**Background**

An operator of several machine shops moves parts between machine tools, racks and benches by hand. It wants a mobile manipulator: a six-axis collaborative arm with a gripper, on a battery-powered, laser-guided base. The base parks a little differently each time, so the machine must find the part itself. The operator runs the machines and repairs them with its own technicians. 150 are to be built a year.

**Goals**

- Handle parts of 8 kg, gripped across faces up to 30 mm apart, anywhere in the arm's reach.
- Bring the tool's mounting face at least 1,000 mm beyond one long side of the base, at bench height, with the tool pointing level and outward.
- Drive at 1.3 m/s or more, up 5% ramps and over 10 mm sills.
- Work an 8-hour shift on one charge.
- Run the arm's drives for 8,000 hours before overhaul.
- Let one technician with hand tools change the battery or a single arm joint. The taught programs must still fit after a joint is changed.

**Constraints**

- The body, with its controls, stays within 1,100 x 750 mm and turns on the spot within 1,200 mm.
- Mass is at most 300 kg, the limit of the site's lifts.
- The electrical system is 48 V. It charges from the site's 55 V, 30 A chargers, at a dock or by a lead.
- Tools mount to ISO 9409-1-50-4-M6.
- People walk around the machine. It must detect them on every side and stop.
- It must not tip with the arm stretched out and loaded, nor when a stop or a loss of power catches the arm moving.
- The halls are indoor, clean and dry.

The designer's answer:

## What 8 kg at full stretch asks

The shoulder sets the arm's size. With links of 610 and 570 mm, the flange reaches 1,300 mm from the first axis, and the part sits 251 mm further out. The part alone asks 8 × 9.81 × 1.551 = 122 N m of J2. The arm and tool add about 168 N m, so J2 holds about 290 N m.

The same load tries to tip a 250 kg machine. The mass limit of 300 kg allows a plain steel body, with the 20 kg battery low in the base.

## Where the arm stands and how the base rolls

| Question | Chosen | Alternative | What decides |
|---|---|---|---|
| Arm's place | Rear right corner, 190 mm off centre | Middle of the deck | With the tool level, reach past the side is 1,300 − 135 = 1,165 mm. From the middle it is 975 mm, under the 1,000 asked |
| Wheels | Two driven wheels, four casters, a rocker on each side | All six fixed to the chassis | At the foot of a 5% ramp the drive wheels would hang 335 × 0.05 / 2 = 8.4 mm clear |
| Joint sizes | Three | The shoulder's size throughout | Three wrist joints, each about 7 kg heavier and 1.2 m out, add some 250 N m at J2. The total of 540 passes its 430 N m peak |
| Tool cables | Outside, in a sleeve | Through the joints | The wrist's passage is 8 mm wide; the camera's plugs are 15 mm |

The corner makes tipping worse on that side. I estimate that the left tyre keeps 120 N with 8 kg stretched over the rear right corner.

## Keeping the tyres on the floor

Each rocker joins a drive wheel to the front caster ahead of it. The body's own weight presses the tyre down, with no spring to give way as the arm reaches out. Slots in the bulkhead stop the rocker at 3.6° each way. That lets a drive wheel stand 14 mm above or below the line between the casters in front of it and behind it.

On a 5% ramp, 308 kg (the part, and ballast up to the mass limit) asks 308 × 9.81 × 0.05 = 151 N, or 7.6 N m a wheel at 100 mm radius. Each gear motor gives 24 N m.

## Six joints of one pattern

Every joint has a frameless motor, a hollow strain wave reducer, a spring-applied brake, two encoders and its own driver board. The reducer's crossed roller bearing carries the link. With the flexspline fixed, the ratio is 121.

| Axis | Needed, N m | Reducer, mean / peak | Motor | Brake |
|---|---|---|---|---|
| J1 | 100 at most, limited by control | 280 / 430 | 335 | 36 |
| J2 | 290 | 280 / 430 | 335 | 363 |
| J3 | 140 | 140 / 200 | 165 | 182 |
| J4 | 42 | 50 / 70 | 52 | 73 |
| J5 | 35 | 50 / 70 | 52 | 73 |
| J6 | 6 (8 kg, 71 mm off axis) | 50 / 70 | 52 | 73 |

J2 slightly exceeds its reducer's mean rating at full stretch and J3 just reaches its own, so the brakes hold the arm when it waits there. Starting J2 alone at 150°/s² adds about 100 N m, which stays under the peak. By my estimate, J2 and J3 starting upward together at full stretch would pass their peaks, so the controller must ramp them more gently there. For 10,000 h of reducer life, the controller keeps the cubic mean under 178, 87 and 31 N m for the three sizes.

J1 bears no weight. Only the two braked tyres hold the base against it, so its torque is limited and its brake is weak.

## Links that come apart at every joint

Each link end is a spigot in a collar, held by radial screws that a technician reaches from outside. A thin band covers them. A dowel in each spigot fixes the angle, and the absolute encoder is zeroed to that dowel on the bench. A new joint therefore arrives with its zero set.

The upper arm is a 112 x 3 mm tube bonded and pinned onto turned ends. At J2's 430 N m peak it sees 430,000 / 27,300 = 16 MPa, or about 48 at the pin holes, against some 95 in fatigue. A cast link would need its own pattern and a thicker wall.

The foot is bolted through the 3 mm deck to a 16 mm plate on four tubular pillars, which take the arm's moment into the frame. The most loaded of its four M8 screws sees 4 × 430 / (4 × 0.17) = 2.5 kN, which a preload of 10 kN covers.

## Pieces, materials and processes at 150 a year

| Pieces | Material | Process | What it asks of the shape |
|---|---|---|---|
| Chassis, arm plate, rockers | Steel S235 | Laser cut, some folded, welded | Flat plates; precise holes made in jigs |
| Cabinet frame | Steel S235 | Sawn square tube, welded | Square ends |
| Shell, doors, skirt rails | Steel DC01, 1.5 mm | Laser cut, folded or rolled | Even sheet thickness |
| Skirt corners | ABS | Moulded, painted | 3 mm wall |
| Foot, joint housings, knuckle | Aluminium A356 | Sand cast, machined | 4.5 mm walls in housings and knuckle; stock on the seats |
| Link ends, flanges, motor housings, rear plates, carriers | Aluminium 6061-T6 | Turned, drilled, carriers also milled | Round forms; a motor housing's bearing and stator seats in one chucking |
| Motor shafts | 42CrMo4 | Turned, flats milled, hardened at the seal, ground | Stepped seats |
| Cable tubes | Stainless 304 | Sawn, ground, chromed at the seal | Plain cylinder |
| Joint caps | PC-ABS | Moulded | 1° draft |
| Screw bands | PA12 | Nylon powder printing | Thin slit rings |
| Cable guides | Acetal | Turned | Rounded mouth |
| Tool plate, fingers | Aluminium 6061-T6 | Milled | Two or three holdings |
| Camera shelf, target plate | Aluminium 6061-T6 | Laser cut | Flat outlines |

Sand casting suits 150 to 450 housings a year of each size, since the patterns are simple and the seats are machined anyway.

Bought parts include reducers, motors, brakes, encoders, bearings, wheel drives, casters, battery, scanners, controllers, camera and gripper.

## Finding and holding the part

A 3D camera rides above the gripper and corrects the parking error. The jaws open to 36 mm between rubber facings, which leaves a 30 mm part 3 mm a side; whether the camera aims that closely has to be tested. They press with 140 N each, so at a friction of 0.6 they hold 2 × 140 × 0.6 = 168 N against the part's 78 N. Parts fresh from a machine tool can be wet with coolant, and below a friction of 78 / 280 = 0.28 they slip even at rest. The jaw force must therefore be set by a test with wet parts and the arm moving; a stronger gripper would load its guides and J2 more. The middle of the pads is 99 mm beyond the gripper's case, so gripping puts 140 × 0.099 = 14 N m on each jaw's guide, which is still to be tested.

## Seeing people, and stopping

Two 270° scanners stand at opposite corners, each turned 45° to face outward. They look through the 45 mm slot between base and cabinet. A safety edge runs along the bottom, with a gap at each drive wheel.

An emergency stop ramps the motion down, then opens both contactors. The arm's brake coils are fed through auxiliary contacts of both, so either contactor, on opening, closes every brake of the arm.

## Cables

Power and data run from joint to joint through the hollow axes. A fixed guide at each driver board keeps the cable off the turning tube's edge. Gripper and camera leads pass through the deck, with a loop inside the cabinet for J1's turn, then along the arm in the strapped sleeve.

## Building and repairing it

The chassis is welded first, then takes battery, amplifier, rockers and skirt. The cabinet is bolted on and fitted out through its door openings, before the doors are hung. The arm is built from the foot outward, and the tool comes last.

The front hatch comes off with four M4 screws, and the battery slides out there after two M6 screws are removed. It plugs itself in when pushed home.

## Check against the brief

| Target | Verdict |
|---|---|
| 8 kg anywhere in reach | Arm: met for gentle moves and braked holding. Gripper's guides and its hold on wet parts: to be tested. At full stretch J2 can't hold continuously under power, and J2 and J3 can't start together at the full ramp |
| 30 mm grip | Met: 36 mm |
| 1,000 mm past the side | Met: about 1,160 mm at a height of 900 mm |
| 1.3 m/s | Met: 1.48 m/s |
| 5% ramp, 10 mm sill | Wheel travel suffices: 14 mm against 8.4 and 10; to be tested. From rest at a sill, the rear casters with 50 kg of ballast ask about (610 + 490) × 0.93 = 1,020 N, but the tyres grip with 2 × 590 × 0.6 = 708 N: larger casters or a run-up must be worked out |
| 8 h per charge | To be tested: 1,920 Wh allows 240 W on average, about 200 W expected. Aged to 80%, it allows only 192 W, so the battery must be larger or replaced sooner |
| 8,000 h drive life | To be tested: 10,000 h expected within the torque limits. They allow J2 full stretch for at most (178 / 290)³ = 23% of the running time; the operator's cycles must be checked against that |
| Battery and joint changes | To be tested. After a change of J2, 0.05 mm of dowel play can shift the part 0.05 / 63 × 1,551 = 1.2 mm; if taught programs can't bear that, the slots must be tighter |
| 1,100 x 750 mm | Met: 990 x 659 mm, over key and locks |
| Turn within 1,200 mm | Met for the body: about 1,065 mm; the arm must be folded inboard to turn |
| 300 kg | To be weighed: 250 kg by estimate, plus ballast that may use up most of the 50 left |
| 48 V, dock and lead charging | Met: contacts and socket rated 60 V, 30 A |
| Tool interface | Met: four M6 on 50 mm, 63 mm pilot, 31.5 mm recess, 6 mm dowel |
| Clean, dry halls | Met: frame and sheet steel painted or zinc-coated |
| Detect people on every side | Missed: the scanners cover all round at 250 mm height, but don't see someone lying lower; stopping distances to be tested |
| No tipping | Missed without ballast: a power loss while the arm swings forward may lift the rear casters about 1 mm. Sideways, it takes the centre of pressure to an estimated 230 mm, too near the limit of 246; the ballast must cover that too. Ballast low between the rear casters must hold them down, in plates that come out for access to the wheel amplifier; its weight, within the 50 kg still free, has to be worked out. Stops and power losses are then to be tested |

One weak spot I don't accept. The scanners see only at about 250 mm height. Lower objects meet the safety edge, which can't stop the base from speed, so routes must be kept clear. That doesn't protect someone who has fallen, so the scanners must sit lower, with their plane under 200 mm. Skirt, frames and drive wheels then stand in their view, and the left rocker is in the way below the front one; how these make way has to be worked out.

These weak spots stay open until they are worked out and the operator has accepted what remains:
- The outside sleeve takes some of the wrist's range; how much is to be worked out.
- J1 must start and stop gently, most of all with the arm stretched out. There its brake's 36 N m nears the tyres' estimated 39, so its setting must be reworked.
- The wheel drives go in from above, so changing one means lifting off the cabinet with a hoist.

The model below still has the high scanners, no ballast and the 140 N gripper. I won't release it until all three, and the open points above, are settled.

design.py (build123d, millimetres) builds the pieces and their assembly, and ends with product, the parts list, where each made piece names the folder of its shop programs. Its other words: bodies: what moves as one, the first standing still; joins: how the copies of a body hold; joints: a tree, each at 0 in the pose drawn; stops: copies that meet at the end of a range; couples: gears, screws, belts and cables; rolls: how it runs on the floor; cables: drawn only; order: each copy with the way it comes from, and how far; show: about six seconds of the product at work; along: threaded on before the wire is fixed; yearly: how many are made in a year; spec: the ratings, loads, sizes and flows of such a product; drives: what moves each axis; tools: tool points with their payload. Part 1 of 5:

FILE: design.py
"""Mobile manipulator: a six-axis collaborative arm on a steel cabinet and a laser-guided, differential-drive base."""

from collections import defaultdict
from functools import cache
from math import acos, asin, atan2, cos, degrees, hypot, radians, sin, sqrt, tan
from types import SimpleNamespace as Sizes

from build123d import *


# ---------------------------------------------------------------- standard sizes
PITCH = {2: 0.4, 2.5: 0.45, 3: 0.5, 4: 0.7, 5: 0.8, 6: 1, 8: 1.25, 10: 1.5}
CLEAR = {2: 2.4, 2.5: 2.9, 3: 3.4, 4: 4.5, 5: 5.5, 6: 6.6, 8: 9, 10: 11}
CAP_HEAD = {2: 3.8, 2.5: 4.5, 3: 5.5, 4: 7, 5: 8.5, 6: 10, 8: 13, 10: 16}  # ISO 4762
BUTTON_HEAD = {3: 5.7, 4: 7.6, 5: 9.5, 6: 10.5, 8: 14}  # ISO 7380
SUNK_HEAD = 2.24  # ISO 10642, times the thread
PANEL_HOLE = 22.3  # IEC 60947-5-1 push buttons
STUD_FLANGE, STUD_HOLE = Sizes(d=5.5, h=1), 6.5  # ISO 13918 PT M4; the hole clears the flange and its flash
WELD_NUT = Sizes(flats=14, h=6.5, collar=10.4, collar_h=0.9, hole=10.5)  # DIN 929 M8; its collar centres it in the hole
SLIP, PRESS, BOND = 0.06, 0.02, 0.06  # off or on the shaft's diameter
LEAD_IN = 0.4
# Every screw and nut goes on with medium thread locker, which also seals the tapped holes of the arm

# ---------------------------------------------------------------- body
LENGTH, WIDTH, CORNER, CORNER_R = 950, 650, 104, 80
SHEET = 1.5
CLEARANCE, SKIRT_Z, BASE_TOP, SKIRT_R = 27, 42, 232, 25
CABINET_Z, DECK_Z, DECK_T = 277, 692, 3
SEAM_X, SEAM_Y, SEAM_Z, SEAM = 321, 171, 191, 1
SIDE_SCREWS = [(x, z) for x in (-307, 307) for z in (60, 130)] + [(-141, 50), (141, 50), (0, 178)]
END_SCREWS = [(y, z) for y in (-129, 129) for z in (75, 154)]
SIDE_STUDS, END_STUDS, STUD_Z = (-220, 220), (-110, 110), 198
CONTACT_W, CONTACT_H = 104, 12
TOP_PLATE = Sizes(l=636, w=544, t=6, r=14, screws=[(x, y) for x in (-235, 235) for y in (-215, 215)])
CORNER_WALL, CORNER_FOOT = 3, Sizes(depth=24, t=4, draft=2, screws=90, inset=17)
COVER_POST = Sizes(x=375, y=183, d=16)  # holds the top of a corner
STOP_POCKET = Sizes(w=72, z0=62, z1=128, depth=12, draft=3, button_z=93)
GAUGE = Sizes(w=26, h=44, z=182)
SCANNER = Sizes(x=368, y=238, z=170, d=84, h=102, holes=50, turn=45, window=66, plug=16)  # it faces its corner, so its 270 degrees take in both sides
SCANNER_LAMP = Sizes(w=14, h=8, proud=1)
ANTENNA = Sizes(l=60, w=16, t=4, z=135)  # behind the plastic of each scanner's corner, clear of the steel
STRIP = Sizes(proud=3, w=15, wheel_gap=46, lead=(200, -295), hole=10)  # the safety edge

# chassis
FLOOR_T, FRAME_T, WEB_T, FRAME_TOP = 6, 4, 5, 206
BULKHEAD_X, BULKHEAD_FLANGE, WEB_Y, WEB_TOP = 258, 46, 195, 170
LOOM_Y, LOOM_Z, LOOM_HOLE, BRACKET_T = 179, 190, 18, 4
BAY = Sizes(w=236, h=144)  # the way in from each end hatch: for the battery in front, for amplifier and controller behind
SHELF_Z, SHELF_T, SHELF_HALF, SHELF_REACH = 100, 8, 300, 44
CASTER = Sizes(x=335, y=235, d=75, w=30, trail=24, plate=76, holes=56, well=134)
WHEEL = Sizes(d=200, rim=170, band=3, w=50, y=260, web=10, pcd=40, pilot=24)
GEAR = Sizes(d=80, flange=110, pcd=96, pilot=64, out=56, length=78, motor=60, motor_l=116)
# Each side has a rocker: the swing arm with the drive wheel behind its pivot, the caster arm with the front caster before it. The rear casters are on the chassis.
# The weight itself presses the tyres down, on ramps and sills as on the level, and no spring works against it when the arm reaches out:
# each tyre carries 590 N as the arm stands, and the left one 120 N with 8 kg stretched out over the rear right corner.
# All wheels stay down while the centre of pressure lies within 246 of the middle and behind the pivots.
SWING = Sizes(x=120, y=218, z=78, t=12, end=214, boss=24, pin=16, head=22, journal=36, float=0.2, lug_y=238, lug_r=17)
CASTER_ARM = Sizes(x0=140, z=93, h=34, top=138, play=9, slot=18, pad=78, screws=(167, 187), dowels=(149, 205))
BATTERY = Sizes(x=245, l=390, w=230, h=140, r=6, ear=22, screws=120, socket_z=124, play=1.5)
CRADLE = Sizes(wing=60, h=150, plug=(64, 20), nose=18, shell=6, flange=2.6, screws=84)
AMPLIFIER = Sizes(x=-138, y=-108, l=150, w=110, h=55, pitch=130, sockets=7)
NAVIGATOR = Sizes(x=-138, y=108, l=150, w=110, h=45, pitch=120, sockets=6)
EAR, EAR_T, SOCKET_Z, SOCKET_OUT, DUCT = 18, 2, 16, 8, 90

# cabinet
DOOR = Sizes(w=583, h=336, z=481, gap=3.5, depth=22, pivot=11, lock_x=-256, rings=(31, 59, 89), vent=7, vents=18)
SCREEN = Sizes(w=190, h=142, z=540, cut=(172, 124), screws=(181, 90), clips=76)
PANEL = Sizes(w=180, h=138, z=387, t=3, cut=(156, 118), screws=(168, 100), display=(74, 56), display_z=8, buttons_z=-44, stop_y=44, lamps_y=(-26, -60))
BUTTON_Z, BUTTON_PITCH = 641, 70
PORT = Sizes(y=120, z=390, w=52, h=78, out=30, lid=18, screws=56)
GROMMET = Sizes(x=-340, y=0, d=110, hole=96)
# its frame and electrics
CLAMP = Sizes(x=-285, l=16, w=26, cables=(6, 4, 6), pitch=7, screw_y=19)
STAY = Sizes(x=30, z=150, eye=12, t=1.5)
CABINET_FLOOR_T, ARM_PLATE_T, LUG_T, TUBE, TUBE_WALL = 6, 16, 6, 40, 3
POST_X, POST_Y, PILLAR_X, PILLAR_Y, ARM_PLATE_X = 335, 268, -425, 180, -220
SPACER_D, SPACERS = 50, [(x, y) for x in (-285, 285) for y in (-180, 180)]
MOUNT = Sizes(w=576, h=300, z=480, t=2, screw_z=120, rail_l=400, rail_screws=(-185, 185))
CONTROLLER = Sizes(x=-140, y=145, l=260, w=150, h=95, pitch=200, sockets=8)
COMPUTER = Sizes(x=-150, y=-135, l=200, w=130, h=62, pitch=160, sockets=5)
CONVERTER = Sizes(x=140, y=130, l=160, w=98, h=40, pitch=120, sockets=2)
SWITCH = Sizes(x=140, y=-130, l=130, w=90, h=36, pitch=100, sockets=4, coax_pitch=40)
RAIL_UNITS = {"Main breaker": (36, 82, 70), "Contactor": (45, 78, 80), "Safety controller": (68, 100, 105), "Terminal block": (70, 56, 44), "Control breaker": (18, 82, 70)}
RAIL_ROW = [("Main breaker", -140), ("Contactor", -80), ("Contactor", -25), ("Safety controller", 39), ("Terminal block", 115), ("Control breaker", -170)]
FAN = Sizes(side=120, t=25, holes=105, lift=STUD_FLANGE.h)

# ---------------------------------------------------------------- arm
ARM_X, ARM_Y, UPPER_ARM, FOREARM = -329, -190, 610, 570
SWIVEL, UPPER_RISE, FOREARM_RISE, TOOL_RISE = 10, 54.5, -79, -2
FOOT = Sizes(d=200, h=92, rim=24, neck=56, pcd=170, seat=16, room=140, plug=16, plug_z=13, plug_angle=225)
BAND_T, CAP_SLANT, CAST_WALL, CAST_R, RIM_H = 1.5, 8, 4.5, 2, 10
CAP = Sizes(wall=3, skirt=4.4, draft=1, seat=4, boss=9.4, well=6.2, seal=2.4)
RATING_PLATE = Sizes(w=85, h=55, t=0.3, z=6)

# Each link end is a spigot in a collar, with radial screws under a band
FOOT_COLLAR = Sizes(od=150, bore=126, depth=16, wall=8.5, m=5, length=20, n=8)
LARGE_COLLAR = Sizes(od=142, bore=126, depth=16, wall=8.5, m=5, length=16, n=8)
ELBOW_COLLAR = Sizes(od=120, bore=106, depth=13, wall=9, m=4, length=12, n=8)
MEDIUM_COLLAR = Sizes(od=112, bore=98, depth=13, wall=8, m=4, length=12, n=8)
FOREARM_COLLAR = Sizes(od=98, bore=84, depth=13, wall=8, m=4, length=12, n=6)
SMALL_COLLAR = Sizes(od=84, bore=72, depth=10, wall=6, m=3, length=10, n=6)

# A dowel in each spigot enters a slot in its collar, and one through each bonded lap keeps a link's two ends in line
CLOCK = Sizes(d=4, length=10, out=4, z=4, slot=7, play=0.05)

UPPER_TUBE, FORE_TUBE, TUBE_LAP = Sizes(od=112, wall=3), Sizes(od=80, wall=2.5), 25
SHOULDER_CONE = Sizes(collar=LARGE_COLLAR, tube=UPPER_TUBE, length=78, ring=10, dowel=90)
UPPER_END = Sizes(collar=MEDIUM_COLLAR, tube=UPPER_TUBE, length=12, ring=0, dowel=-90)
ELBOW_CONE = Sizes(collar=FOREARM_COLLAR, tube=FORE_TUBE, length=55, ring=7, dowel=90)
FORE_END = Sizes(collar=SMALL_COLLAR, tube=FORE_TUBE, length=24, ring=0, dowel=-90)
KNUCKLE = Sizes(drop=65, reach=88)
SLEEVE_D, STRAP_W, STRAP_T = 22, 18, 2
UPPER_STRAPS, FORE_STRAPS = ((188, 0), (510, -15)), ((222, 0), (478, 50))  # along the link, and round it

# The rear end of a joint: shaft bearings, cable tube, encoders and board
WIDE = Sizes(name="Large", shaft=30, bearing=42, bore=23, seal=37, tube=20, tube_bearing=27, ring=34, head=50, head_pcd=44, board=90, pcd=82, lead_r=31, bay=(-17, 9), bus=6, notch=7, overhang=10, tube_plug=19, motor_plug=4, brake_plug=(-38, 6))
NARROW = Sizes(name="Small", shaft=20, bearing=32, bore=13, seal=27, tube=12, tube_bearing=18, ring=23, head=36, head_pcd=31, board=66, pcd=58, lead_r=21, bay=(-11, 8), bus=4.5, notch=6, overhang=4.5, tube_plug=12, motor_plug=5, brake_plug=(-26, 6))
BEARING_W, SEAL_W, REAR_PLATE_T, BOARD_T, ENCODER_T = 7, 4, 7, 1.6, 3
SHIM_T = 0.8  # picked for 0.03 of end float: the front bearing takes the wave generator's thrust one way, the rear bearing the other
SHAFT_FLAT, PILOT_PLAY = 0.7, 0.03
GEAR_PILOT = Sizes(h=1.5, recess=2, play=0.02, free=0.3)  # with 0.01 here and 0.007 from the rear plate, the wave generator runs within 0.02 of its reducer's axis
CONDUIT = Sizes(wall=1, stop=1, bearing_w=4, play=0.01, liner=0.8)
GUIDE = Sizes(step=1, spigot=0.6, collar=1, shoulder=0.8, bell=2.6, play=0.15)
CARRIER = Sizes(step=1.5, foot=6, room=9, lid=5, boss=3, boss_l=8, slot=8, relief=4, r=5)
BOARD_SCREWS = (90, 200, 330)  # unevenly spaced, so the board fits one way only
MICRO_FIT = Sizes(pins=17.5, to_pegs=5.8, pegs=4.7, hole=3)  # Molex 43045-0800, from the back of its plug
GAP_PAD = Sizes(w=23, y0=-31, y1=-1, pins_y=-20, window=(19, 6))

LARGE = Sizes(name="Large", barrel=150, to_branch=90, to_collar=100, to_rim=67, gap=5, blend=8, cap_h=16, cap_screws=6, collar=LARGE_COLLAR, output=LARGE_COLLAR,
              gear=142, gear_l=42, gear_step=14, gear_pcd=132, out=110, out_pcd=100, cup=80, m=5, gear_screw=50, out_screw=16, plate=8,
              wall=10, stator=100, magnets=60, stator_l=38, winding=5, sleeve=112, brake=70, brake_l=18, brake_m=3, brake_screw=22, rim=122, rear=WIDE, cable=7, rated=280, peak=430, speed=120)
MEDIUM = Sizes(name="Medium", barrel=120, to_branch=66, to_collar=78, to_rim=55, gap=3, blend=4, cap_h=15, cap_screws=4, collar=MEDIUM_COLLAR, output=ELBOW_COLLAR,
               gear=110, gear_l=34, gear_step=12, gear_pcd=102, out=85, out_pcd=77, cup=64, m=4, gear_screw=40, out_screw=12, plate=6,
               wall=8, stator=76, magnets=45, stator_l=28, winding=3, sleeve=88, brake=70, brake_l=16, brake_m=3, brake_screw=20, rim=96, rear=WIDE, cable=6, rated=140, peak=200, speed=180)
SMALL = Sizes(name="Small", barrel=90, to_branch=59, to_collar=58, to_rim=43, gap=3, blend=2.5, cap_h=15, cap_screws=3, collar=SMALL_COLLAR, output=SMALL_COLLAR,
              gear=80, gear_l=26, gear_step=10, gear_pcd=74, out=60, out_pcd=54, cup=43, m=3, gear_screw=30, out_screw=10, plate=5,
              wall=7, stator=52, magnets=30, stator_l=24, winding=3, sleeve=64, brake=50, brake_l=12, brake_m=2.5, brake_screw=16, rim=71, rear=NARROW, cable=4, rated=50, peak=70, speed=180)
# Rated: the reducers' highest mean torque, for which the motors have 335, 165 and 52 N m; peak: the reducers' limit for starting and stopping.
# The controller keeps the cubic mean over a work cycle under 178, 87 and 31 N m, at which the wave generators last 10000 h.
# Stretched out level with 8 kg between the pads, the arm asks up to 290 N m at J2, 140 at J3 and 42 at J4, which the brakes hold with 363, 182 and 73 when it waits there
RATIO, SLOTS, POLES = 120, 18, 16
GEAR_SCREWS, OUT_SCREWS = 12, 16  # the bolt circles of hat-type strain wave units
MOTOR_ANGLE, BRAKE_ANGLE, ENCODER_ANGLES = 135, 155, (123, 147)  # where their leads rise to the board
for j in (LARGE, MEDIUM, SMALL):
    j.floor_z = j.gear_l + j.wall
    j.sleeve_z = j.floor_z + j.stator_l + 4
    j.brake_z = j.sleeve_z + REAR_PLATE_T
    j.encoder_z = j.brake_z + j.brake_l
    j.step_z = j.brake_z - CARRIER.step
    j.lid_z = j.encoder_z + CARRIER.room
    j.sink_z = j.lid_z + CARRIER.lid
    j.board_z = j.sink_z + CARRIER.boss
    j.tube_l = j.plate - CONDUIT.stop + j.lid_z + CONDUIT.bearing_w
    j.pilot = j.gear_pcd - 2 * j.m
    j.seal_z = j.gear_l - SEAL_W - 2
    j.hub_z = j.gear_l // 2 + 1
    j.cap_pcd = j.rim + 8
    j.rim_at = Pos(0, 0, j.to_branch + j.to_rim) * Rot(0, -CAP_SLANT, 0)
    j.collar_at = Pos(j.to_collar, 0, j.to_branch) * Rot(0, 90, 0)

# ---------------------------------------------------------------- tool: x from the flange's face, z toward the camera
FLANGE = Sizes(length=58, pilot=63, recess=31.5, bore=16, pcd=50, dowel=6, socket_z=-30)  # ISO 9409-1-50-4-M6
LIGHT = Sizes(w=15, lead=3, lead_z=-13, lead_angle=10)
TOOL_PLATE = Sizes(t=12, w=76, top=50, bottom=-96, spigot=4)
SHELF_BAR = Sizes(side=12, top_screws=30, back_screws=60)
SLEEVE_CLAMP = Sizes(x=-45, y=54, z=-30, w=14, t=2)
SHELF = Sizes(x0=-4, x1=142, w=86, t=5)
CAMERA = Sizes(x0=-6, x1=146, w=94, h=54, lid=45, screws=[(x, y) for x in (36, 104) for y in (-34, 34)])
TARGET = Sizes(x=130, t=8, w=92, neck=56, h=94, screws=36)
GRIPPER = Sizes(l=140, w=76, h=50, z=-71, screws=(56, 30), pinion=14, jaw=16, jaw_out=16, jaw_y=20, travel=18)
FINGER = Sizes(root=8, l=108, t=8, h=11, blend=2, screws=22, pad_screws=(55, 95))
PAD = Sizes(x0=35, l=96, h=60, t=6, facing=2)
PLUG_OUT = 14

UP, DOWN = (Align.CENTER, Align.CENTER, Align.MIN), (Align.CENTER, Align.CENTER, Align.MAX)
FLIP = Rot(180, 0, 0)


# ================================================================ features
def circle_of(pcd, n, z=0, start=None, under=False):
    """Places on a bolt circle, looking up or down."""
    first = 180 / n if start is None else start
    return [Rot(0, 0, first + k * 360 / n) * Pos(pcd / 2, 0, z) * (FLIP if under else Rot()) for k in range(n)]


def square_of(a, b, z=0):
    return [Pos(x * a / 2, y * b / 2, z) for x in (-1, 1) for y in (-1, 1)]


def radial(c, d):
    """A collar's screws, on the diameter d, looking outward."""
    return [Rot(0, 0, (k + 0.5) * 360 / c.n) * Pos(d / 2, 0, -c.depth / 2) * Rot(0, 90, 0) for k in range(c.n)]


def screw_seats(c):
    return radial(c, c.od - 2 * BAND_T - 0.6)


def clock_at(d, z):
    """A clocking dowel's place on the diameter d, looking outward."""
    return Pos(d / 2, 0, z) * Rot(0, 90, 0)


def outline(points):
    """A face from corners (x, y), (x, y, chamfer) or (x, y, -radius)."""
    with BuildSketch() as face:
        Polygon(*[p[:2] for p in points], align=None)
        for x, y, size in (p for p in points if len(p) > 2 and p[2]):
            corner = face.vertices().sort_by_distance((x, y, 0))[0]
            chamfer(corner, size) if size > 0 else fillet(corner, -size)
    return face.sketch if face.sketch.face().normal_at().Z > 0 else Sketch([-face.sketch.face()])


def turned(profile, mode=Mode.ADD):
    revolve(Plane.XZ * outline(profile), Axis.Z, mode=mode)


def ring(inner, outer, z0, z1, edge=0.3):
    turned([(inner / 2, z0, edge), (outer / 2, z0, edge), (outer / 2, z1, edge), (inner / 2, z1, edge)])


def block(x0, x1, y0, y1, z0, z1, mode=Mode.ADD):
    with Locations(((x0 + x1) / 2, (y0 + y1) / 2, (z0 + z1) / 2)):
        Box(abs(x1 - x0), abs(y1 - y0), abs(z1 - z0), mode=mode)


def slab(l, w, r, z0, z1, at=Pos(), mode=Mode.ADD):
    with BuildSketch() as face:
        RectangleRounded(l, w, r)
    extrude(at * Pos(0, 0, z0) * face.sketch, z1 - z0, mode=mode)


def pegs(at, d, height):
    with Locations(*at):
        Cylinder(d / 2, height, align=UP)


def drilled(at, d, depth):
    with Locations(*at):
        Cylinder(d / 2, depth, align=DOWN, mode=Mode.SUBTRACT)


def tapped(at, m, depth):
    """A blind thread, with its core hole three pitches deeper."""
    drilled(at, m, depth)
    drilled(at, round(m - PITCH[m], 1), depth + 3 * PITCH[m])


def countersunk(at, m, depth):
    head = SUNK_HEAD * m / 2
    drilled(at, CLEAR[m], depth)
    with Locations(*[a * Pos(0, 0, 0.4) for a in at]):
        Cone(m / 2, head + 0.4, head + 0.4 - m / 2, align=DOWN, mode=Mode.SUBTRACT)


def bent(points, t, r):
    """The section of a strip bent at each inner point; the points follow its outside, which turns left."""
    way = [(Vector(*b) - Vector(*a)).normalized() for a, b in zip(points, points[1:])]
    side = [Vector(-w.Y, w.X) for w in way]
    shift = [side[0], *((a + b) / (1 + a.dot(b)) for a, b in zip(side, side[1:])), side[-1]]
    inside = [Vector(*p) + s * t for p, s in zip(points, shift)]
    radius = lambda k, size: -size if 0 < k < len(points) - 1 else 0
    return outline([(*p, radius(k, r + t)) for k, p in enumerate(points)] + [(p.X, p.Y, radius(k, r)) for k, p in enumerate(inside)][::-1])


def plan(inset=0):
    """The body's outline: a rectangle with cut and blended corners."""
    x, y, cut = LENGTH / 2 - inset, WIDTH / 2 - inset, CORNER - inset * (2 - sqrt(2))
    corners = [(x, y - cut), (x - cut, y), (cut - x, y), (-x, y - cut)]
    return outline([(s * a, s * b, inset - CORNER_R) for s in (1, -1) for a, b in corners])


def threads(at, m, depth, male=False, pitch=None):
    return [{"male": male, "d": m, "pitch": pitch or PITCH[m], "from": list(a.position), "to": list((a * Pos(0, 0, -depth)).position)} for a in at]


# ================================================================ joint housings and links
def housing_outside(j, stock=0):
    """Barrel and branch, blended; the rim leans away from the branch."""
    with BuildPart() as form:
        with Locations((0, 0, -stock)):
            Cylinder(j.barrel / 2, j.to_branch + j.barrel, align=UP, rotation=(0, 0, 180))
        with Locations(j.collar_at * Pos(0, 0, stock)):
            Cylinder(j.collar.od / 2, j.to_collar + stock, align=DOWN)
        fillet(form.edges().filter_by(GeomType.BSPLINE), j.blend)
        split(bisect_by=Plane(j.rim_at).offset(stock), keep=Keep.BOTTOM)
    return form.part


def housing_room(j, stock=0, past=1):
    """The room inside: gear seat, shoulder ring, rim ring and the way into the branch."""
    c, inner, shoulder = j.collar, j.barrel / 2 - CAST_WALL, j.floor_z + 2 * j.m + 5
    with BuildPart() as shoulder_ring:
        turned([(j.sleeve / 2 + 2, j.floor_z), (inner + 1.5, j.floor_z), (inner + 1.5, shoulder), (j.sleeve / 2 + 2, shoulder)])
        if stock:
            ring(j.sleeve + 4, j.gear, j.floor_z - stock, j.floor_z, edge=0)
    with BuildPart() as branch:
        turned([(0, 0), (0, c.depth + 5 - j.to_collar), (c.od / 2 - CAST_WALL, c.depth + 5 - j.to_collar), (c.od / 2 - CAST_WALL, 0, -CAST_R)])
    with BuildPart() as room:
        with Locations((0, 0, shoulder)):
            Cylinder(inner, j.to_branch + j.barrel, align=UP, rotation=(0, 0, 180))
        split(bisect_by=Plane(j.rim_at).offset(-RIM_H), keep=Keep.BOTTOM)
        drill_at = j.collar_at * Pos(0, 0, -c.depth - 5)
        fillet(room.edges().filter_by(GeomType.LINE, reverse=True), CAST_R)
        add(drill_at * branch.part)
        pegs([drill_at * Pos(0, 0, -1)], c.bore - 4, c.depth + 6 + past)
        pegs([Rot(0, 0, 180) * Pos(0, 0, -past)], j.gear - 2 * stock, j.floor_z + past)
        pegs([Rot(0, 0, 180)], j.sleeve + 4, shoulder + 1)
        add(shoulder_ring.part, mode=Mode.SUBTRACT)
        pegs([j.rim_at * Pos(0, 0, -RIM_H - 1)], j.rim - 2 * stock, RIM_H + 1 + past)
    return room.part


def clock_slot(c, at=Pos()):
    with Locations(at * Pos((c.bore + c.od) / 4, 0)):
        Box((c.od - c.bore) / 2 + 2, CLOCK.d + CLOCK.play, CLOCK.slot, align=DOWN, mode=Mode.SUBTRACT)


def collar(c, at):
    """Bore for the spigot, seat for the band, radial screws."""
    seat, deep = c.od / 2 - BAND_T, -c.depth - 0.5
    with BuildPart() as cut:
        turned([(0, deep), (c.bore / 2, deep), (c.bore / 2, -LEAD_IN), (c.bore / 2 + LEAD_IN, 0), (0, 0)])
        ring(2 * seat, c.od + 2, -c.depth, 0, edge=0)
    add(at * cut.part, mode=Mode.SUBTRACT)
    countersunk([at * s for s in screw_seats(c)], c.m, seat - c.bore / 2 + 1)
    clock_slot(c, at)


def housing(j):
    with BuildPart() as part:
        add(housing_outside(j))
        add(housing_room(j), mode=Mode.SUBTRACT)
        Cone(j.gear / 2 + LEAD_IN, j.gear / 2 - LEAD_IN, 2 * LEAD_IN, align=UP, mode=Mode.SUBTRACT)
        collar(j.collar, j.collar_at)
        drilled(circle_of(j.gear_pcd, GEAR_SCREWS, j.floor_z, under=True), j.m, 2 * j.m + 5)
        drilled([j.rim_at * s for s in circle_of(j.cap_pcd, j.cap_screws)], 3, RIM_H + CAST_R)
    return part.part


def knuckle_bend(wall=0):
    """The elbow's quarter bend, lofted through circles that fan round its inner corner."""
    a, b = ELBOW_COLLAR, FOREARM_COLLAR
    x_end, z_start = KNUCKLE.reach - b.depth - 2, -a.depth - 1
    with BuildPart() as bend:
        circles = []
        for turn in (radians(15 * k) for k in range(7)):
            inner, outer = (Vector(x_end - (x_end - s * a.od / 2) * cos(turn), 0, z_start - (KNUCKLE.drop + z_start - s * b.od / 2) * sin(turn)) for s in (1, -1))
            across = (inner - outer).normalized()
            circles.append(Wire.make_circle((inner - outer).length / 2 - wall, Plane((inner + outer) / 2, x_dir=across, z_dir=across.cross(Vector(0, 1, 0)))))
        add(Solid.make_loft(circles))
    return bend.part


KNUCKLE_END = Pos(KNUCKLE.reach, 0, -KNUCKLE.drop) * Rot(0, 90, 0)
KNUCKLE_ENDS = ((ELBOW_COLLAR, Pos(), 1), (FOREARM_COLLAR, KNUCKLE_END * Rot(0, 0, 180), 2))


def knuckle_outside(stock=0):
    with BuildPart() as form:
        add(knuckle_bend())
        for c, at, land in KNUCKLE_ENDS:
            pegs([at * Pos(0, 0, -c.depth - land)], c.od, c.depth + land + stock)
    return form.part


def knuckle_room(past=1):
    with BuildPart() as room:
        add(knuckle_bend(CAST_WALL))
        for c, at, land in KNUCKLE_ENDS:
            pegs([at * Pos(0, 0, -c.depth - land)], c.bore - 4, c.depth + land + past)
    return room.part


@cache
def make_elbow_knuckle():
    with BuildPart() as part:
        add(knuckle_outside())
        add(knuckle_room(), mode=Mode.SUBTRACT)
        for c, at, _ in KNUCKLE_ENDS:
            collar(c, at)
    return part.part


def collar_profile(c, top, width):
    """From the foot of the band's seat, which has that width, over the mouth to the floor of the bore."""
    seat = c.od / 2 - BAND_T
    return [(c.od / 2, top - width), (seat, top - width), (seat, top, 0.3), (c.bore / 2, top, LEAD_IN), (c.bore / 2, top - c.depth - 0.5)]


def foot_profile():
    c, neck = FOOT_COLLAR, FOOT_COLLAR.bore / 2 - 3
    return [(FOOT.room / 2, 0, 1), (FOOT.d / 2, 0, 1), (FOOT.d / 2, FOOT.rim, -10), (c.od / 2, FOOT.neck - 4, -30), *collar_profile(c, FOOT.h, c.depth),
            (neck, FOOT.h - c.depth - 0.5), (neck, FOOT.neck), (FOOT.room / 2, FOOT.rim)]


FOOT_BOLTS, FOOT_DOWELS = circle_of(FOOT.pcd, 4, start=0), circle_of(FOOT.pcd, 2, start=120)
FOOT_DOWEL_HOLES = (8, 8.2)
FOOT_PLUG = Rot(0, 0, FOOT.plug_angle) * Pos(FOOT.d / 2, 0, FOOT.plug_z) * Rot(0, 90, 0)


@cache
def make_foot():
    with BuildPart() as part:
        turned(foot_profile())
        countersunk([Pos(0, 0, FOOT.h) * s for s in screw_seats(FOOT_COLLAR)], FOOT_COLLAR.m, 12)
        clock_slot(FOOT_COLLAR, Pos(0, 0, FOOT.h))
        drilled([Pos(0, 0, FOOT.h) * b for b in FOOT_BOLTS], CLEAR[8], FOOT.h)
        drilled([Pos(0, 0, FOOT.h) * b for b in FOOT_BOLTS], 15, FOOT.h - FOOT.seat)
        for at, d in zip(FOOT_DOWELS, FOOT_DOWEL_HOLES):  # one dowel locates, the other clocks
            drilled([at * FLIP], d, 12)
        drilled([FOOT_PLUG], FOOT.plug, (FOOT.d - FOOT.room) / 2 + 2)  # spare side entry for the arm's cable
    return part.part


def spigot_profile(c, top):
    return [(c.bore / 2 - c.wall, top - c.depth, LEAD_IN), ((c.bore - SLIP) / 2, top - c.depth, 0.6), ((c.bore - SLIP) / 2, top)]


def tube_end_profile(e):
    c, lap = e.collar, e.tube.od / 2 - e.tube.wall - 0.15
    seat = [(c.od / 2 - BAND_T, 0, 0.3), (c.od / 2 - BAND_T, e.ring), (c.od / 2, e.ring)] if e.ring else [(c.od / 2, 0, 0.3)]
    waist = [(c.od / 2, e.ring + 6, -20), (e.tube.od / 2, e.length - 10, -40)] if c.od > e.tube.od else []
    return [*spigot_profile(c, 0), *seat, *waist, (e.tube.od / 2, e.length), (lap, e.length), (lap, e.length + TUBE_LAP, 0.8),
            (lap - 3, e.length + TUBE_LAP, LEAD_IN), (lap - 3, e.length), (c.bore / 2 - c.wall, 2)]


def end_dowels(e):
    """In the spigot, and in the middle of the lap."""
    return [clock_at(e.collar.bore, -CLOCK.z), Rot(0, 0, e.dowel) * clock_at(e.tube.od, e.length + TUBE_LAP / 2)]


def tube_end(e):
    with BuildPart() as part:
        turned(tube_end_profile(e))
        drilled(radial(e.collar, e.collar.bore), e.collar.m, e.collar.wall + 1)
        drilled(end_dowels(e), CLOCK.d, CLOCK.length)
    return part.part


UPPER_TUBE.length = UPPER_ARM - LARGE.to_collar - MEDIUM.to_collar - SHOULDER_CONE.length - UPPER_END.length
FORE_TUBE.length = FOREARM - KNUCKLE.reach - SMALL.to_collar - ELBOW_CONE.length - FORE_END.length


def lap_dowels(t):
    return [Rot(0, 0, 90) * clock_at(t.od, z) for z in (TUBE_LAP / 2, t.length - TUBE_LAP / 2)]


def link_tube(t):
    with BuildPart() as part:
        ring(t.od - 2 * t.wall, t.od, 0, t.length, edge=0)
        drilled(lap_dowels(t), CLOCK.d, t.wall + 1)
    return part.part


def band(c, extra=0, width=None):
    """A slit ring that is sprung open and laid over the radial screws."""
    foot = -(width or c.depth)
    with BuildPart() as part:
        ring(c.od - 2 * BAND_T, c.od, foot + 0.1, extra - 0.1, edge=0)
        block(0, c.od, -0.3, 0.3, foot, extra, Mode.SUBTRACT)
    return part.part


@cache
def make_rating_plate():
    p, r = RATING_PLATE, LARGE.barrel / 2
    with BuildPart() as part:
        ring(2 * r, 2 * (r + p.t), p.z, p.z + p.h, edge=0)
        slab(2 * r * sin(p.w / (2 * r)), p.h, 3, -LARGE.barrel, 0, ACROSS * Pos(0, p.z + p.h / 2), Mode.INTERSECT)
    return part.part


def dome(r, crown, drop, blend):
    """A drafted skirt, a blend and a shallow crown."""
    top = r - (crown - drop) * tan(radians(CAP.draft))
    with BuildPart() as form:
        with BuildSketch(Plane.XZ) as section:
            with BuildLine():
                Polyline((0, crown), (0, 0), (r, 0), (top, crown - drop))
                TangentArc((0, crown), (top, crown - drop), tangent=(1, 0))
            make_face()
            fillet(section.vertices().sort_by_distance((top, crown - drop, 0))[0], blend)
        revolve(axis=Axis.Z)
    return form.part


def cap_outside(j):
    with BuildPart() as form:
        add(dome(j.barrel / 2, j.cap_h, j.barrel / 25, 7))
        with Locations(*circle_of(j.cap_pcd, j.cap_screws, CAP.seat)):
            Cone(CAP.well / 2, CAP.well / 2 + j.cap_h * tan(radians(CAP.draft)), j.cap_h, align=UP, mode=Mode.SUBTRACT)
    return form.part


def cap(j):
    r, groove, screws = j.barrel / 2, j.barrel / 2 - CAP.seal, circle_of(j.cap_pcd, j.cap_screws)
    with BuildPart() as room:
        add(dome(r - CAP.skirt, j.cap_h - CAP.wall, j.barrel / 28, 3))
        with BuildSketch() as bosses:
            with Locations(*screws):
                Circle(CAP.boss / 2)
                Rectangle(CAP.boss, CAP.wall, align=(Align.MIN, Align.CENTER))
        for boss in bosses.faces():
            extrude(boss, j.cap_h, taper=-CAP.draft, mode=Mode.SUBTRACT)
    with BuildPart() as part:
        add(cap_outside(j))
        add(room.part, mode=Mode.SUBTRACT)
        turned([(groove - 1.05, 0), (groove + 1.05, 0), (groove + 0.95, 1.2), (groove - 0.95, 1.2)], Mode.SUBTRACT)  # O-ring
        with Locations(*screws):
            Cone(CLEAR[3] / 2, CLEAR[3] / 2 - CAP.seat * tan(radians(CAP.draft)), CAP.seat, align=UP, mode=Mode.SUBTRACT)
    return part.part


# ================================================================ inside a joint
def output_flange_profile(j):
    c, nose, seat, stop = j.output, j.out / 2 + 4, (j.rear.tube + BOND) / 2, CONDUIT.stop - j.plate
    bore = j.rear.tube / 2 - CONDUIT.wall
    return [(bore, -j.plate, LEAD_IN), (c.bore / 2 - c.wall, -j.plate), *spigot_profile(c, -j.gap), (c.bore / 2 + 2, -j.gap), (c.bore / 2 + 2, -1.4, 0.3), (nose, -1.4),
            (nose, 5, 0.8), (j.out / 2, 5, LEAD_IN), (j.out / 2, 0), (seat, 0, LEAD_IN), (seat, stop), (bore, stop)]


def flange_dowel(j):
    """The joint's zero: the absolute encoder is set to it on the test bench, so a joint can be changed without teaching the arm anew."""
    return clock_at(j.output.bore, -j.gap - CLOCK.z)


def output_flange(j):
    with BuildPart() as part:
        turned(output_flange_profile(j))
        drilled(circle_of(j.out_pcd, OUT_SCREWS), CLEAR[j.m], j.plate)
        drilled([Pos(0, 0, -j.gap) * s for s in radial(j.output, j.output.bore)], j.output.m, j.output.wall + 1)
        drilled([flange_dowel(j)], CLOCK.d, j.output.wall + 1)
        with Locations(flange_dowel(j) * Pos(0, 0, -j.output.wall - 1)):
            Cone(0, CLOCK.d / 2 - 0.1, 0.3 * CLOCK.d, align=DOWN, mode=Mode.SUBTRACT)  # the drill's point
    return part.part


def motor_housing_profile(j):
    """Its pilot centres it on the reducer; its flange lies free in the casting."""
    e, nose, stack = j.rear, j.seal_z, j.floor_z + 1 + j.winding
    pilot, front, rim = (j.pilot - GEAR_PILOT.play) / 2, j.gear_l - GEAR_PILOT.h, (j.gear - GEAR_PILOT.free) / 2
    boss, seat = min(e.seal / 2 + 6, j.cup / 2 - 2), (e.bearing + PRESS) / 2  # H7, for retaining compound: a press fit would let go in warm aluminium
    return [(e.seal / 2, nose, LEAD_IN), (boss, nose, LEAD_IN), (boss, front), (pilot, front, 0.3), (pilot, j.gear_l), (rim, j.gear_l, LEAD_IN), (rim, j.floor_z, 0.6),
            (j.sleeve / 2, j.floor_z), (j.sleeve / 2, j.sleeve_z, LEAD_IN), (j.stator / 2, j.sleeve_z, LEAD_IN), (j.stator / 2, stack), (j.stator / 2 - 1.5, stack), (j.stator / 2 - 1.5, j.floor_z),
            (seat, j.floor_z, LEAD_IN), (seat, j.gear_l), (e.seal / 2 - 0.8, j.gear_l), (e.seal / 2 - 0.8, nose + SEAL_W), (e.seal / 2, nose + SEAL_W)]


def sleeve_screws(j, z):
    """On the large joint all six hold the rear plate; on the others every second one holds the board carrier too."""
    return circle_of(j.sleeve - 6, 6, z, start=0)


def motor_housing(j):
    with BuildPart() as part:
        turned(motor_housing_profile(j))
        drilled(circle_of(j.gear_pcd, GEAR_SCREWS, j.floor_z), CLEAR[j.m], j.wall)
        tapped(sleeve_screws(j, j.sleeve_z), 3, 8)
    return part.part


def carrier_bore(j):
    return j.rear.pcd - 6


def rear_plate_profile(j):
    """Its middle bore centres the brake, and the step on its back the board carrier."""
    e, front, seat, pilot = j.rear, j.sleeve_z - 2, j.sleeve_z - 2 + BEARING_W + SHIM_T, (carrier_bore(j) - PILOT_PLAY) / 2
    spigot = (j.stator - GEAR_PILOT.play) / 2
    return [(e.bearing / 2, front, LEAD_IN), (spigot, front, LEAD_IN), (spigot, j.sleeve_z), (j.sleeve / 2, j.sleeve_z), (j.sleeve / 2, j.step_z, 0.3),
            (pilot, j.step_z), (pilot, j.brake_z, 0.3), (e.bearing / 2 - 3, j.brake_z), (e.bearing / 2 - 3, seat), (e.bearing / 2, seat)]


def brake_screws(j, z):
    return circle_of(j.brake - 7, 3, z, start=-15)


def lead_way(j, z):
    """Where the motor's leads run to the board."""
    return Rot(0, 0, MOTOR_ANGLE) * Pos(j.rear.lead_r, 0, z)


def rear_plate(j):
    with BuildPart() as part:
        turned(rear_plate_profile(j))
        drilled(sleeve_screws(j, j.step_z), 3.2, REAR_PLATE_T)
        drilled(brake_screws(j, j.brake_z), j.brake_m, REAR_PLATE_T + 2)
        drilled([lead_way(j, j.brake_z)], j.cable + 1, REAR_PLATE_T + 2)
        if j is LARGE:
            drilled(circle_of(j.rear.pcd, 3, j.step_z), 3, REAR_PLATE_T + 2)
    return part.part


def shaft_profile(j):
    """Wave generator, front bearing, magnet ring, rear bearing, brake hub, encoder ring."""
    e, front, back = j.rear, j.gear_l + BEARING_W, j.sleeve_z - 2
    hub, seat, rotor, tail = (e.shaft - 2 + 2 * PRESS) / 2, (e.shaft + PRESS / 2) / 2, (e.shaft + 4 - BOND) / 2, (e.shaft - 4 - BOND) / 2
    stop, end = j.floor_z + 1 + j.winding, j.encoder_z + ENCODER_T + 1
    return [(e.bore / 2, 5, 0.3), (hub, 5, LEAD_IN), (hub, j.hub_z), (seat, j.hub_z, LEAD_IN), (seat, front), (rotor, front, 0.3), (rotor, stop - 2), (rotor + 2, stop - 2), (rotor + 2, stop),
            (rotor, stop), (rotor, back, 0.3), (seat, back), (seat, j.brake_z + 1, LEAD_IN), (hub, j.brake_z + 1), (hub, j.encoder_z + 0.5, 0.3), (tail, j.encoder_z + 0.5), (tail, end, 0.3), (e.bore / 2, end, 0.3)]


def shaft_flats(j):
    """Two flats drive the wave generator and two the brake's hub: their distance from the axis, and each pair's ends."""
    return j.rear.shaft / 2 - 1 - SHAFT_FLAT, ((5, j.hub_z), (j.brake_z + 1, j.encoder_z + ENCODER_T + 1))


def motor_shaft(j):
    y, spans = shaft_flats(j)
    with BuildPart() as part:
        turned(shaft_profile(j))
        for z0, z1 in spans:
            for side in (-1, 1):
                block(-y, y, side * y, side * (y + 1), z0, z1, Mode.SUBTRACT)
    return part.part


def polar(r, angle):
    return r * cos(radians(angle)), r * sin(radians(angle))


def board_screws(e, z=0):
    return [Pos(*polar(e.pcd / 2, angle), z) for angle in BOARD_SCREWS]


def lead_bay(e, z0, z1):
    """The open corner through which the joint's own leads come up with their plugs on."""
    slab(e.board, e.board, CARRIER.r, z0, z1, Pos(e.bay[0] - e.board / 2, e.bay[1] + e.board / 2), Mode.SUBTRACT)


def carrier_profile(j):
    e, bore, shoulder = j.rear, carrier_bore(j) / 2, j.lid_z + CONDUIT.bearing_w
    seat = (e.tube_bearing + PRESS) / 2
    return [(bore, j.step_z, LEAD_IN), (e.board / 2, j.step_z, LEAD_IN), (e.board / 2, j.board_z, 0.3), (bore, j.board_z), (bore, j.sink_z),
            (e.tube_bearing / 2 - 1, j.sink_z), (e.tube_bearing / 2 - 1, shoulder), (seat, shoulder), (seat, j.lid_z, 0.3), (bore, j.lid_z)]


def rim_cuts(e):
    """The arcs, as three points each, along which the carrier's rim is cut down, leaving a boss under each screw of the board."""
    r = e.pcd / 2 + 0.5
    spare = degrees((CARRIER.boss_l / 2 + CARRIER.r) / r)
    return [[polar(r, angle) for angle in (a + spare, (a + b) / 2, b - spare)] for a, b in zip(BOARD_SCREWS, [*BOARD_SCREWS[1:], BOARD_SCREWS[0] + 360])]


def output_encoder_screws(j, z):
    return circle_of(j.rear.head_pcd, 2, z, start=0, under=True)


def board_carrier(j):
    """A cup over the brake: it holds the cable tube's bearing and the output encoder in line with the shaft, and leads the board's heat into the housing."""
    e, c = j.rear, CARRIER
    with BuildSketch() as rim:
        for points in rim_cuts(e):
            SlotArc(Edge.make_three_point_arc(*points), 2 * c.r)
    with BuildPart() as part:
        turned(carrier_profile(j))
        extrude(Pos(0, 0, j.sink_z) * rim.sketch, c.boss, dir=(0, 0, 1), mode=Mode.SUBTRACT)
        lead_bay(e, j.lid_z - 1, j.board_z)
        for start, z0, z1 in [(60, j.step_z + c.foot, j.board_z)] + [(0, j.step_z, j.step_z + c.relief)] * (j is not LARGE):  # room for its own screws, and for the rear plate's
            with BuildSketch(Plane.XY.offset(z0)):
                with PolarLocations(e.pcd / 2 + c.slot / 2, 3, start):
                    SlotCenterToCenter(c.slot, c.slot)
            extrude(amount=z1 - z0, mode=Mode.SUBTRACT)
        drilled([Pos(e.board / 2, 0, j.board_z)], 2 * c.r, j.board_z - j.step_z - c.foot)
        drilled(circle_of(e.pcd, 3, j.step_z + c.foot), CLEAR[3], c.foot)
        drilled(output_encoder_screws(j, j.lid_z), 2, c.lid)
        tapped(board_screws(e, j.board_z), 3, 8)
    return part.part


def board_bore(e):
    return e.tube / 2 + 1


def guide_bore(e):
    return e.tube / 2 - CONDUIT.wall - GUIDE.step


def guide_profile(e):
    """Stands still between carrier and board. Its bore is narrower than the cable tube's, so the bus bends over it, clear of the turning mouth and of the board's edge."""
    g, bore, hole, collar = GUIDE, guide_bore(e), board_bore(e), e.tube_bearing / 2
    pilot, under, top = collar - 1 - SLIP, CARRIER.boss - g.play, CARRIER.boss + BOARD_T
    return [(bore, -g.spigot, -0.6), (pilot, -g.spigot, 0.2), (pilot, 0), (collar, 0), (collar, g.collar), (hole + g.shoulder, g.collar), (hole + g.shoulder, under),
            (hole - g.play, under), (hole - g.play, top), (bore + g.bell, top), (bore, top - g.bell, -3)]


def board(e):
    """The joint's servo drive; one bus cable comes up through the middle and the other by the notch."""
    with BuildPart() as part:
        with BuildSketch():
            Circle(e.board / 2)
            Circle(board_bore(e), mode=Mode.SUBTRACT)
            with Locations((e.board / 2, 0)):
                Circle(e.notch, mode=Mode.SUBTRACT)
        extrude(amount=BOARD_T)
        lead_bay(e, 0, BOARD_T)
        drilled(board_screws(e, BOARD_T), 3.2, BOARD_T)
        for name in ("tube", "notch") if e is NARROW else ():
            p, m = board_plugs(e)[name], MICRO_FIT
            drilled([Pos(*p.at, BOARD_T) * Rot(0, 0, p.way) * Pos(m.to_pegs - m.pins, s * m.pegs / 2) for s in (-1, 1)], m.hole, BOARD_T)
    return part.part


def board_plugs(e):
    """All plugs lie flat on the board's cap side. For each: where its lead leaves it, in which direction and how high, and where that lead passes the board."""
    notch, motor, back, past = e.board / 2 - 1.5, polar(e.lead_r, MOTOR_ANGLE), polar(-3 * e.bus, 320), polar(e.overhang, 320)
    plugs = {"tube": Sizes(at=polar(e.tube_plug, 290), way=110, z=3.7, riser=polar(guide_bore(e) - e.bus / 2 - 0.25, 110)),
             "notch": Sizes(at=(notch + back[0], back[1]), way=320, z=3.7, riser=(notch + past[0], past[1])),
             "motor": Sizes(at=(motor[0], e.motor_plug), way=90, z=4.2, riser=motor),
             "brake": Sizes(at=e.brake_plug, way=90, z=2, riser=polar(e.lead_r + 2, BRAKE_ANGLE))}
    for name, angle in zip(("motor encoder", "output encoder"), ENCODER_ANGLES):
        riser = polar(e.pcd / 2 - 4.5, angle)
        plugs[name] = Sizes(at=(e.bay[0] + 2, riser[1]), way=180, z=1.5, riser=riser)
    return plugs


@cache
def make_gap_pad():
    """Soft, filled silicone between the half bridges and the carrier, 5 W/m K: 10 W cross it with 12 K."""
    p, x = GAP_PAD, board_plugs(WIDE)["motor"].at[0]
    with BuildPart() as part:
        slab(p.w, p.y1 - p.y0, 4, 0, CARRIER.boss, Pos(x, (p.y0 + p.y1) / 2))
        slab(*p.window, 2, 0, CARRIER.boss, Pos(x, p.pins_y), Mode.SUBTRACT)  # the motor socket's pins
        drilled([Pos(0, 0, CARRIER.boss)], WIDE.tube_bearing + 1, CARRIER.boss)  # the cable guide's collar
    return part.part


def cable_tube(j):
    return plain_ring(j.rear.tube - 2 * CONDUIT.wall, j.rear.tube - CONDUIT.play, j.tube_l)


# ---------------------------------------------------------------- its bought parts
def flexspline(j):
    """The fixed part of the strain wave unit: hat-shaped flexspline and the crossed roller bearing's outer ring."""
    bore, race, cup, recess = j.out / 2 + 0.05, (j.gear_step + j.gear_l - 3) / 2, j.cup / 2, j.gear_l - GEAR_PILOT.recess
    with BuildPart() as part:
        turned([(bore, j.gear_step), ((j.gear - SLIP) / 2, j.gear_step, 0.3), ((j.gear - SLIP) / 2, j.gear_l, 0.3), (j.pilot / 2, j.gear_l, 0.3), (j.pilot / 2, recess), (cup - 0.8, recess),
                (cup - 0.8, 4), (cup, 4), (cup, j.gear_l - 3), (bore, j.gear_l - 3), (bore, race + j.m), (bore + j.m, race), (bore, race - j.m)])
        drilled(circle_of(j.gear_pcd, GEAR_SCREWS, j.gear_l), CLEAR[j.m], j.gear_l - j.gear_step)
    return part.part


def circular_spline(j):
    """The output: circular spline, the bearing's inner ring and its row of rollers."""
    r, race = (j.out - SLIP) / 2, (j.gear_step + j.gear_l - 3) / 2
    with BuildPart() as part:
        turned([(j.cup / 2 + 0.05, 0), (r, 0, 0.5), (r, race - j.m), (r + j.m, race), (r, race + j.m), (r, j.gear_l - 3.1), (j.cup / 2 + 0.05, j.gear_l - 3.1)])
        drilled(circle_of(j.out_pcd, OUT_SCREWS, under=True), j.m, 2 * j.m + 1)
    return part.part


def bore_flats(j, z0, z1):
    y = shaft_flats(j)[0] + SLIP / 2
    for side in (-1, 1):
        block(-5, 5, side * y, side * (y + 1), z0, z1)


def wave_generator(j):
    """Its hub reaches past the shaft's end and takes the seal that runs on the cable tube."""
    bore, r, width = j.rear.shaft / 2 - 1, j.cup / 2 - 0.85, j.gear_l / 4
    with BuildPart() as part:
        turned([(bore, 4.6 - SEAL_W, 0.3), (bore + 3, 4.6 - SEAL_W), (bore + 3, 5), (r, 5, 0.5), (r, 5 + width, 0.5), (bore + 5, 5 + width), (bore + 5, j.hub_z), (bore, j.hub_z, LEAD_IN)])
        bore_flats(j, 5, j.hub_z - 1)
    return part.part


def stator(j):
    z0, z1, bore = j.floor_z + 1, j.floor_z + 1 + j.stator_l, j.magnets + 1
    with BuildPart() as part:
        ring(bore, j.stator - BOND, z0 + j.winding, z1 - j.winding, edge=LEAD_IN)
        with Locations(*circle_of((bore + j.stator - 3) / 2, SLOTS, z0)):
            Box((j.stator - bore) / 2 - 3, bore * 0.15, j.stator_l, align=UP)  # coils
    return part.part


def rotor(j):
    z0, length = j.floor_z + 1 + j.winding, j.stator_l - 2 * j.winding
    with BuildPart() as part:
        ring(j.rear.shaft + 4, j.magnets, z0, z0 + length, edge=LEAD_IN)
        with Locations(*circle_of(j.magnets, POLES, z0)):
            Box(2, 1, length, align=UP, mode=Mode.SUBTRACT)  # gaps between the magnets
    return part.part


def plain_ring(inner, outer, height, edge=0.3):
    with BuildPart() as part:
        ring(inner, outer, 0, height, edge)
    return part.part


def bearing_inner(e):
    return plain_ring(e.shaft, e.shaft + 3.8, BEARING_W)


def bearing_outer(e):
    with BuildPart() as part:
        turned([(e.shaft / 2 + 1.95, 0.5), (e.bearing / 2 - 2, 0.5), (e.bearing / 2 - 2, 0), (e.bearing / 2, 0, 0.3), (e.bearing / 2, BEARING_W, 0.3), (e.bearing / 2 - 2, BEARING_W),
                (e.bearing / 2 - 2, BEARING_W - 0.5), (e.shaft / 2 + 1.95, BEARING_W - 0.5)])
    return part.part


def brake_body(j):
    """A spigot centres it in the rear plate, and a rim on its back centres the motor encoder."""
    e, r, z, top = j.rear, j.brake / 2, j.brake_z, j.encoder_z
    bore, neck, pilot, rim = e.shaft / 2 + 2.4, e.shaft / 2 + 0.75, (e.bearing - 6 - PILOT_PLAY) / 2, (e.head - 1 + PILOT_PLAY) / 2
    with BuildPart() as part:
        turned([(neck, z - 1), (pilot, z - 1, 0.3), (pilot, z), (r, z), (r, top, 0.5), (rim + 1, top), (rim + 1, top + 0.7), (rim, top + 0.7), (rim, top), (bore, top),
                (bore, z + 4.5), (r - 7, z + 4.5), (r - 7, z + 1.5), (bore, z + 1.5), (bore, z + 0.7), (neck, z + 0.7)])
        drilled(brake_screws(j, j.encoder_z), CLEAR[j.brake_m], j.brake_l)
        drilled(circle_of(j.rear.head_pcd, 2, j.encoder_z), 2, 5)
        drilled([lead_way(j, j.encoder_z) * Pos(1.5, 0, 0)], j.cable + 3, j.brake_l)
    return part.part


def brake_disc(j):
    bore, hub, z = j.rear.shaft / 2 - 1, j.rear.shaft / 2 + 2, j.brake_z
    with BuildPart() as part:
        turned([(bore, z + 1, LEAD_IN), (hub, z + 1), (hub, z + 1.6), (j.brake / 2 - 8, z + 1.6), (j.brake / 2 - 8, z + 4.4), (hub, z + 4.4), (hub, z + 10), (bore, z + 10)])
        bore_flats(j, z + 2, z + 10)
    return part.part


def tube_bearing_inner(e):
    bore, r, w = e.tube / 2, e.tube / 2 + 1.2, CONDUIT.bearing_w
    return revolved([(bore, 0, 0.2), (r, 0), (r, w / 2 - 0.8), (r - 0.6, w / 2), (r, w / 2 + 0.8), (r, w), (bore, w, 0.2)])


def tube_bearing_outer(e):
    """With its row of balls."""
    bore, r, w = e.tube / 2 + 1.25, e.tube_bearing / 2, CONDUIT.bearing_w
    return revolved([(bore, 0.3), (r - 1.1, 0.3), (r - 1.1, 0), (r, 0, 0.3), (r, w, 0.3), (r - 1.1, w), (r - 1.1, w - 0.3), (bore, w - 0.3),
                     (bore, w / 2 + 0.8), (bore - 0.6, w / 2), (bore, w / 2 - 0.8)])


def tube_liner(e):
    """Keeps the twisting bus cable off the mouth of the output flange."""
    r, t = e.tube / 2 - CONDUIT.wall, CONDUIT.liner
    return revolved([(r - t, -2, -1.5), (r + 2, -2, -0.8), (r + 2, 0), (r + PRESS, 0), (r + PRESS, 6, 0.3), (r - t, 6)])


def encoder_head(e):
    with BuildPart() as part:
        ring(e.ring + 0.6, e.head - 1, 0, ENCODER_T, edge=0)
        drilled(circle_of(e.head_pcd, 2, ENCODER_T), 2.2, ENCODER_T)
    return part.part

def output_seal(j):
    """Lip seal in the housing's mouth; its black rim fills the gap between two links."""  # this and the shaft seal are drawn as fitted, their lips spread
    nose, r, rim = j.out / 2 + 4, j.gear / 2, j.barrel / 2 - 1
    with BuildPart() as part:
        turned([(nose, 1), (nose + 2, -1), (j.output.bore / 2 + 2.3, -1), (j.output.bore / 2 + 2.3, 0.4 - j.gap), (rim, 0.4 - j.gap), (rim, 0), (r, 0), (r, 5.5, 0.5), (nose + 2, 5.5), (nose + 2, 3), (nose, 3)])
    return part.part


def o_ring(j):
    with BuildPart() as part:
        Torus(j.barrel / 2 - CAP.seal, 0.75)
    return part.part


def strap(d, buckle, tail=0):
    """Hook-and-loop strap round a tube and the cable sleeve; its buckle stands at that angle from the sleeve, with the free end beyond it."""
    r, s = d / 2, SLEEVE_D / 2
    with BuildPart() as part:
        for grow, mode in ((STRAP_T, Mode.ADD), (0, Mode.SUBTRACT)):
            lean = asin((r - s) / (r + s))
            with BuildSketch() as face:
                Circle(r + grow)
                with Locations((r + s, 0)):
                    Circle(s + grow)
                Polygon(*[(x + (size + grow) * sin(lean), side * (size + grow) * cos(lean)) for x, size, side in ((0, r, -1), (r + s, s, -1), (r + s, s, 1), (0, r, 1))], align=None)
            extrude(amount=STRAP_W / 2, both=True, mode=mode)
        at = Rot(0, 0, buckle) * Pos(r + STRAP_T, 0) * ACROSS
        slab(16, STRAP_W + 6, 3, -1, 3, at)
        slab(9, STRAP_W, 1, 0.5, 3, at, Mode.SUBTRACT)
        if tail:
            slab(tail, STRAP_W - 2, 3, 0, STRAP_T, at * Pos(6, 0) * Rot(0, -30, 0) * Pos(tail / 2, 0))
    return part.part


# ================================================================ tool
def tool_flange_profile():
    c, face = SMALL_COLLAR, -FLANGE.length
    return [(FLANGE.recess / 2, face, LEAD_IN), (FLANGE.pilot / 2, face, 0.5), (FLANGE.pilot / 2, face + 6), (c.od / 2, face + 6, 3), *collar_profile(c, 0, LIGHT.w),
            (c.bore / 2 - 3, -c.depth - 0.5), (c.bore / 2 - 3, face + 16), (FLANGE.bore / 2, face + 16), (FLANGE.bore / 2, face + 6), (FLANGE.recess / 2, face + 6)]


FLANGE_FACE = Pos(0, 0, -FLANGE.length) * FLIP
FLANGE_DOWEL = FLANGE_FACE * Pos(-FLANGE.pcd / 2, 0, 0)
FLANGE_SOCKET = Rot(0, 0, 180) * Pos(SMALL_COLLAR.od / 2, 0, FLANGE.socket_z) * Rot(0, 90, 0)
LIGHT_LEAD = Rot(0, 0, LIGHT.lead_angle) * clock_at(SMALL_COLLAR.od - 2 * BAND_T, LIGHT.lead_z)


@cache
def make_tool_flange():
    with BuildPart() as part:
        turned(tool_flange_profile())
        countersunk(screw_seats(SMALL_COLLAR), 3, 6)
        clock_slot(SMALL_COLLAR)
        tapped([FLANGE_FACE * s for s in circle_of(FLANGE.pcd, 4)], 6, 10)
        drilled([FLANGE_DOWEL], FLANGE.dowel, 8)
        drilled([FLANGE_SOCKET], 8, 11)  # M8 tool socket
        drilled([LIGHT_LEAD], LIGHT.lead, 9)
    return part.part


# The tool plate's own axes: x toward the camera, z along the tool
BAR_SEATS = [Pos(TOOL_PLATE.top - SHELF_BAR.side / 2, s * SHELF_BAR.back_screws / 2) for s in (-1, 1)]
CLAMP_SEAT = Pos(SLEEVE_CLAMP.z, -TOOL_PLATE.w / 2, TOOL_PLATE.t / 2) * Rot(90, 0, 0)
GRIPPER_SEATS = [Pos(GRIPPER.z, 0, 0) * s for s in square_of(*GRIPPER.screws[::-1])]


def tool_plate_outline():
    w = TOOL_PLATE.w / 2
    return outline([(TOOL_PLATE.bottom, -w, -5), (TOOL_PLATE.top, -w), (TOOL_PLATE.top, w), (TOOL_PLATE.bottom, w, -5)])
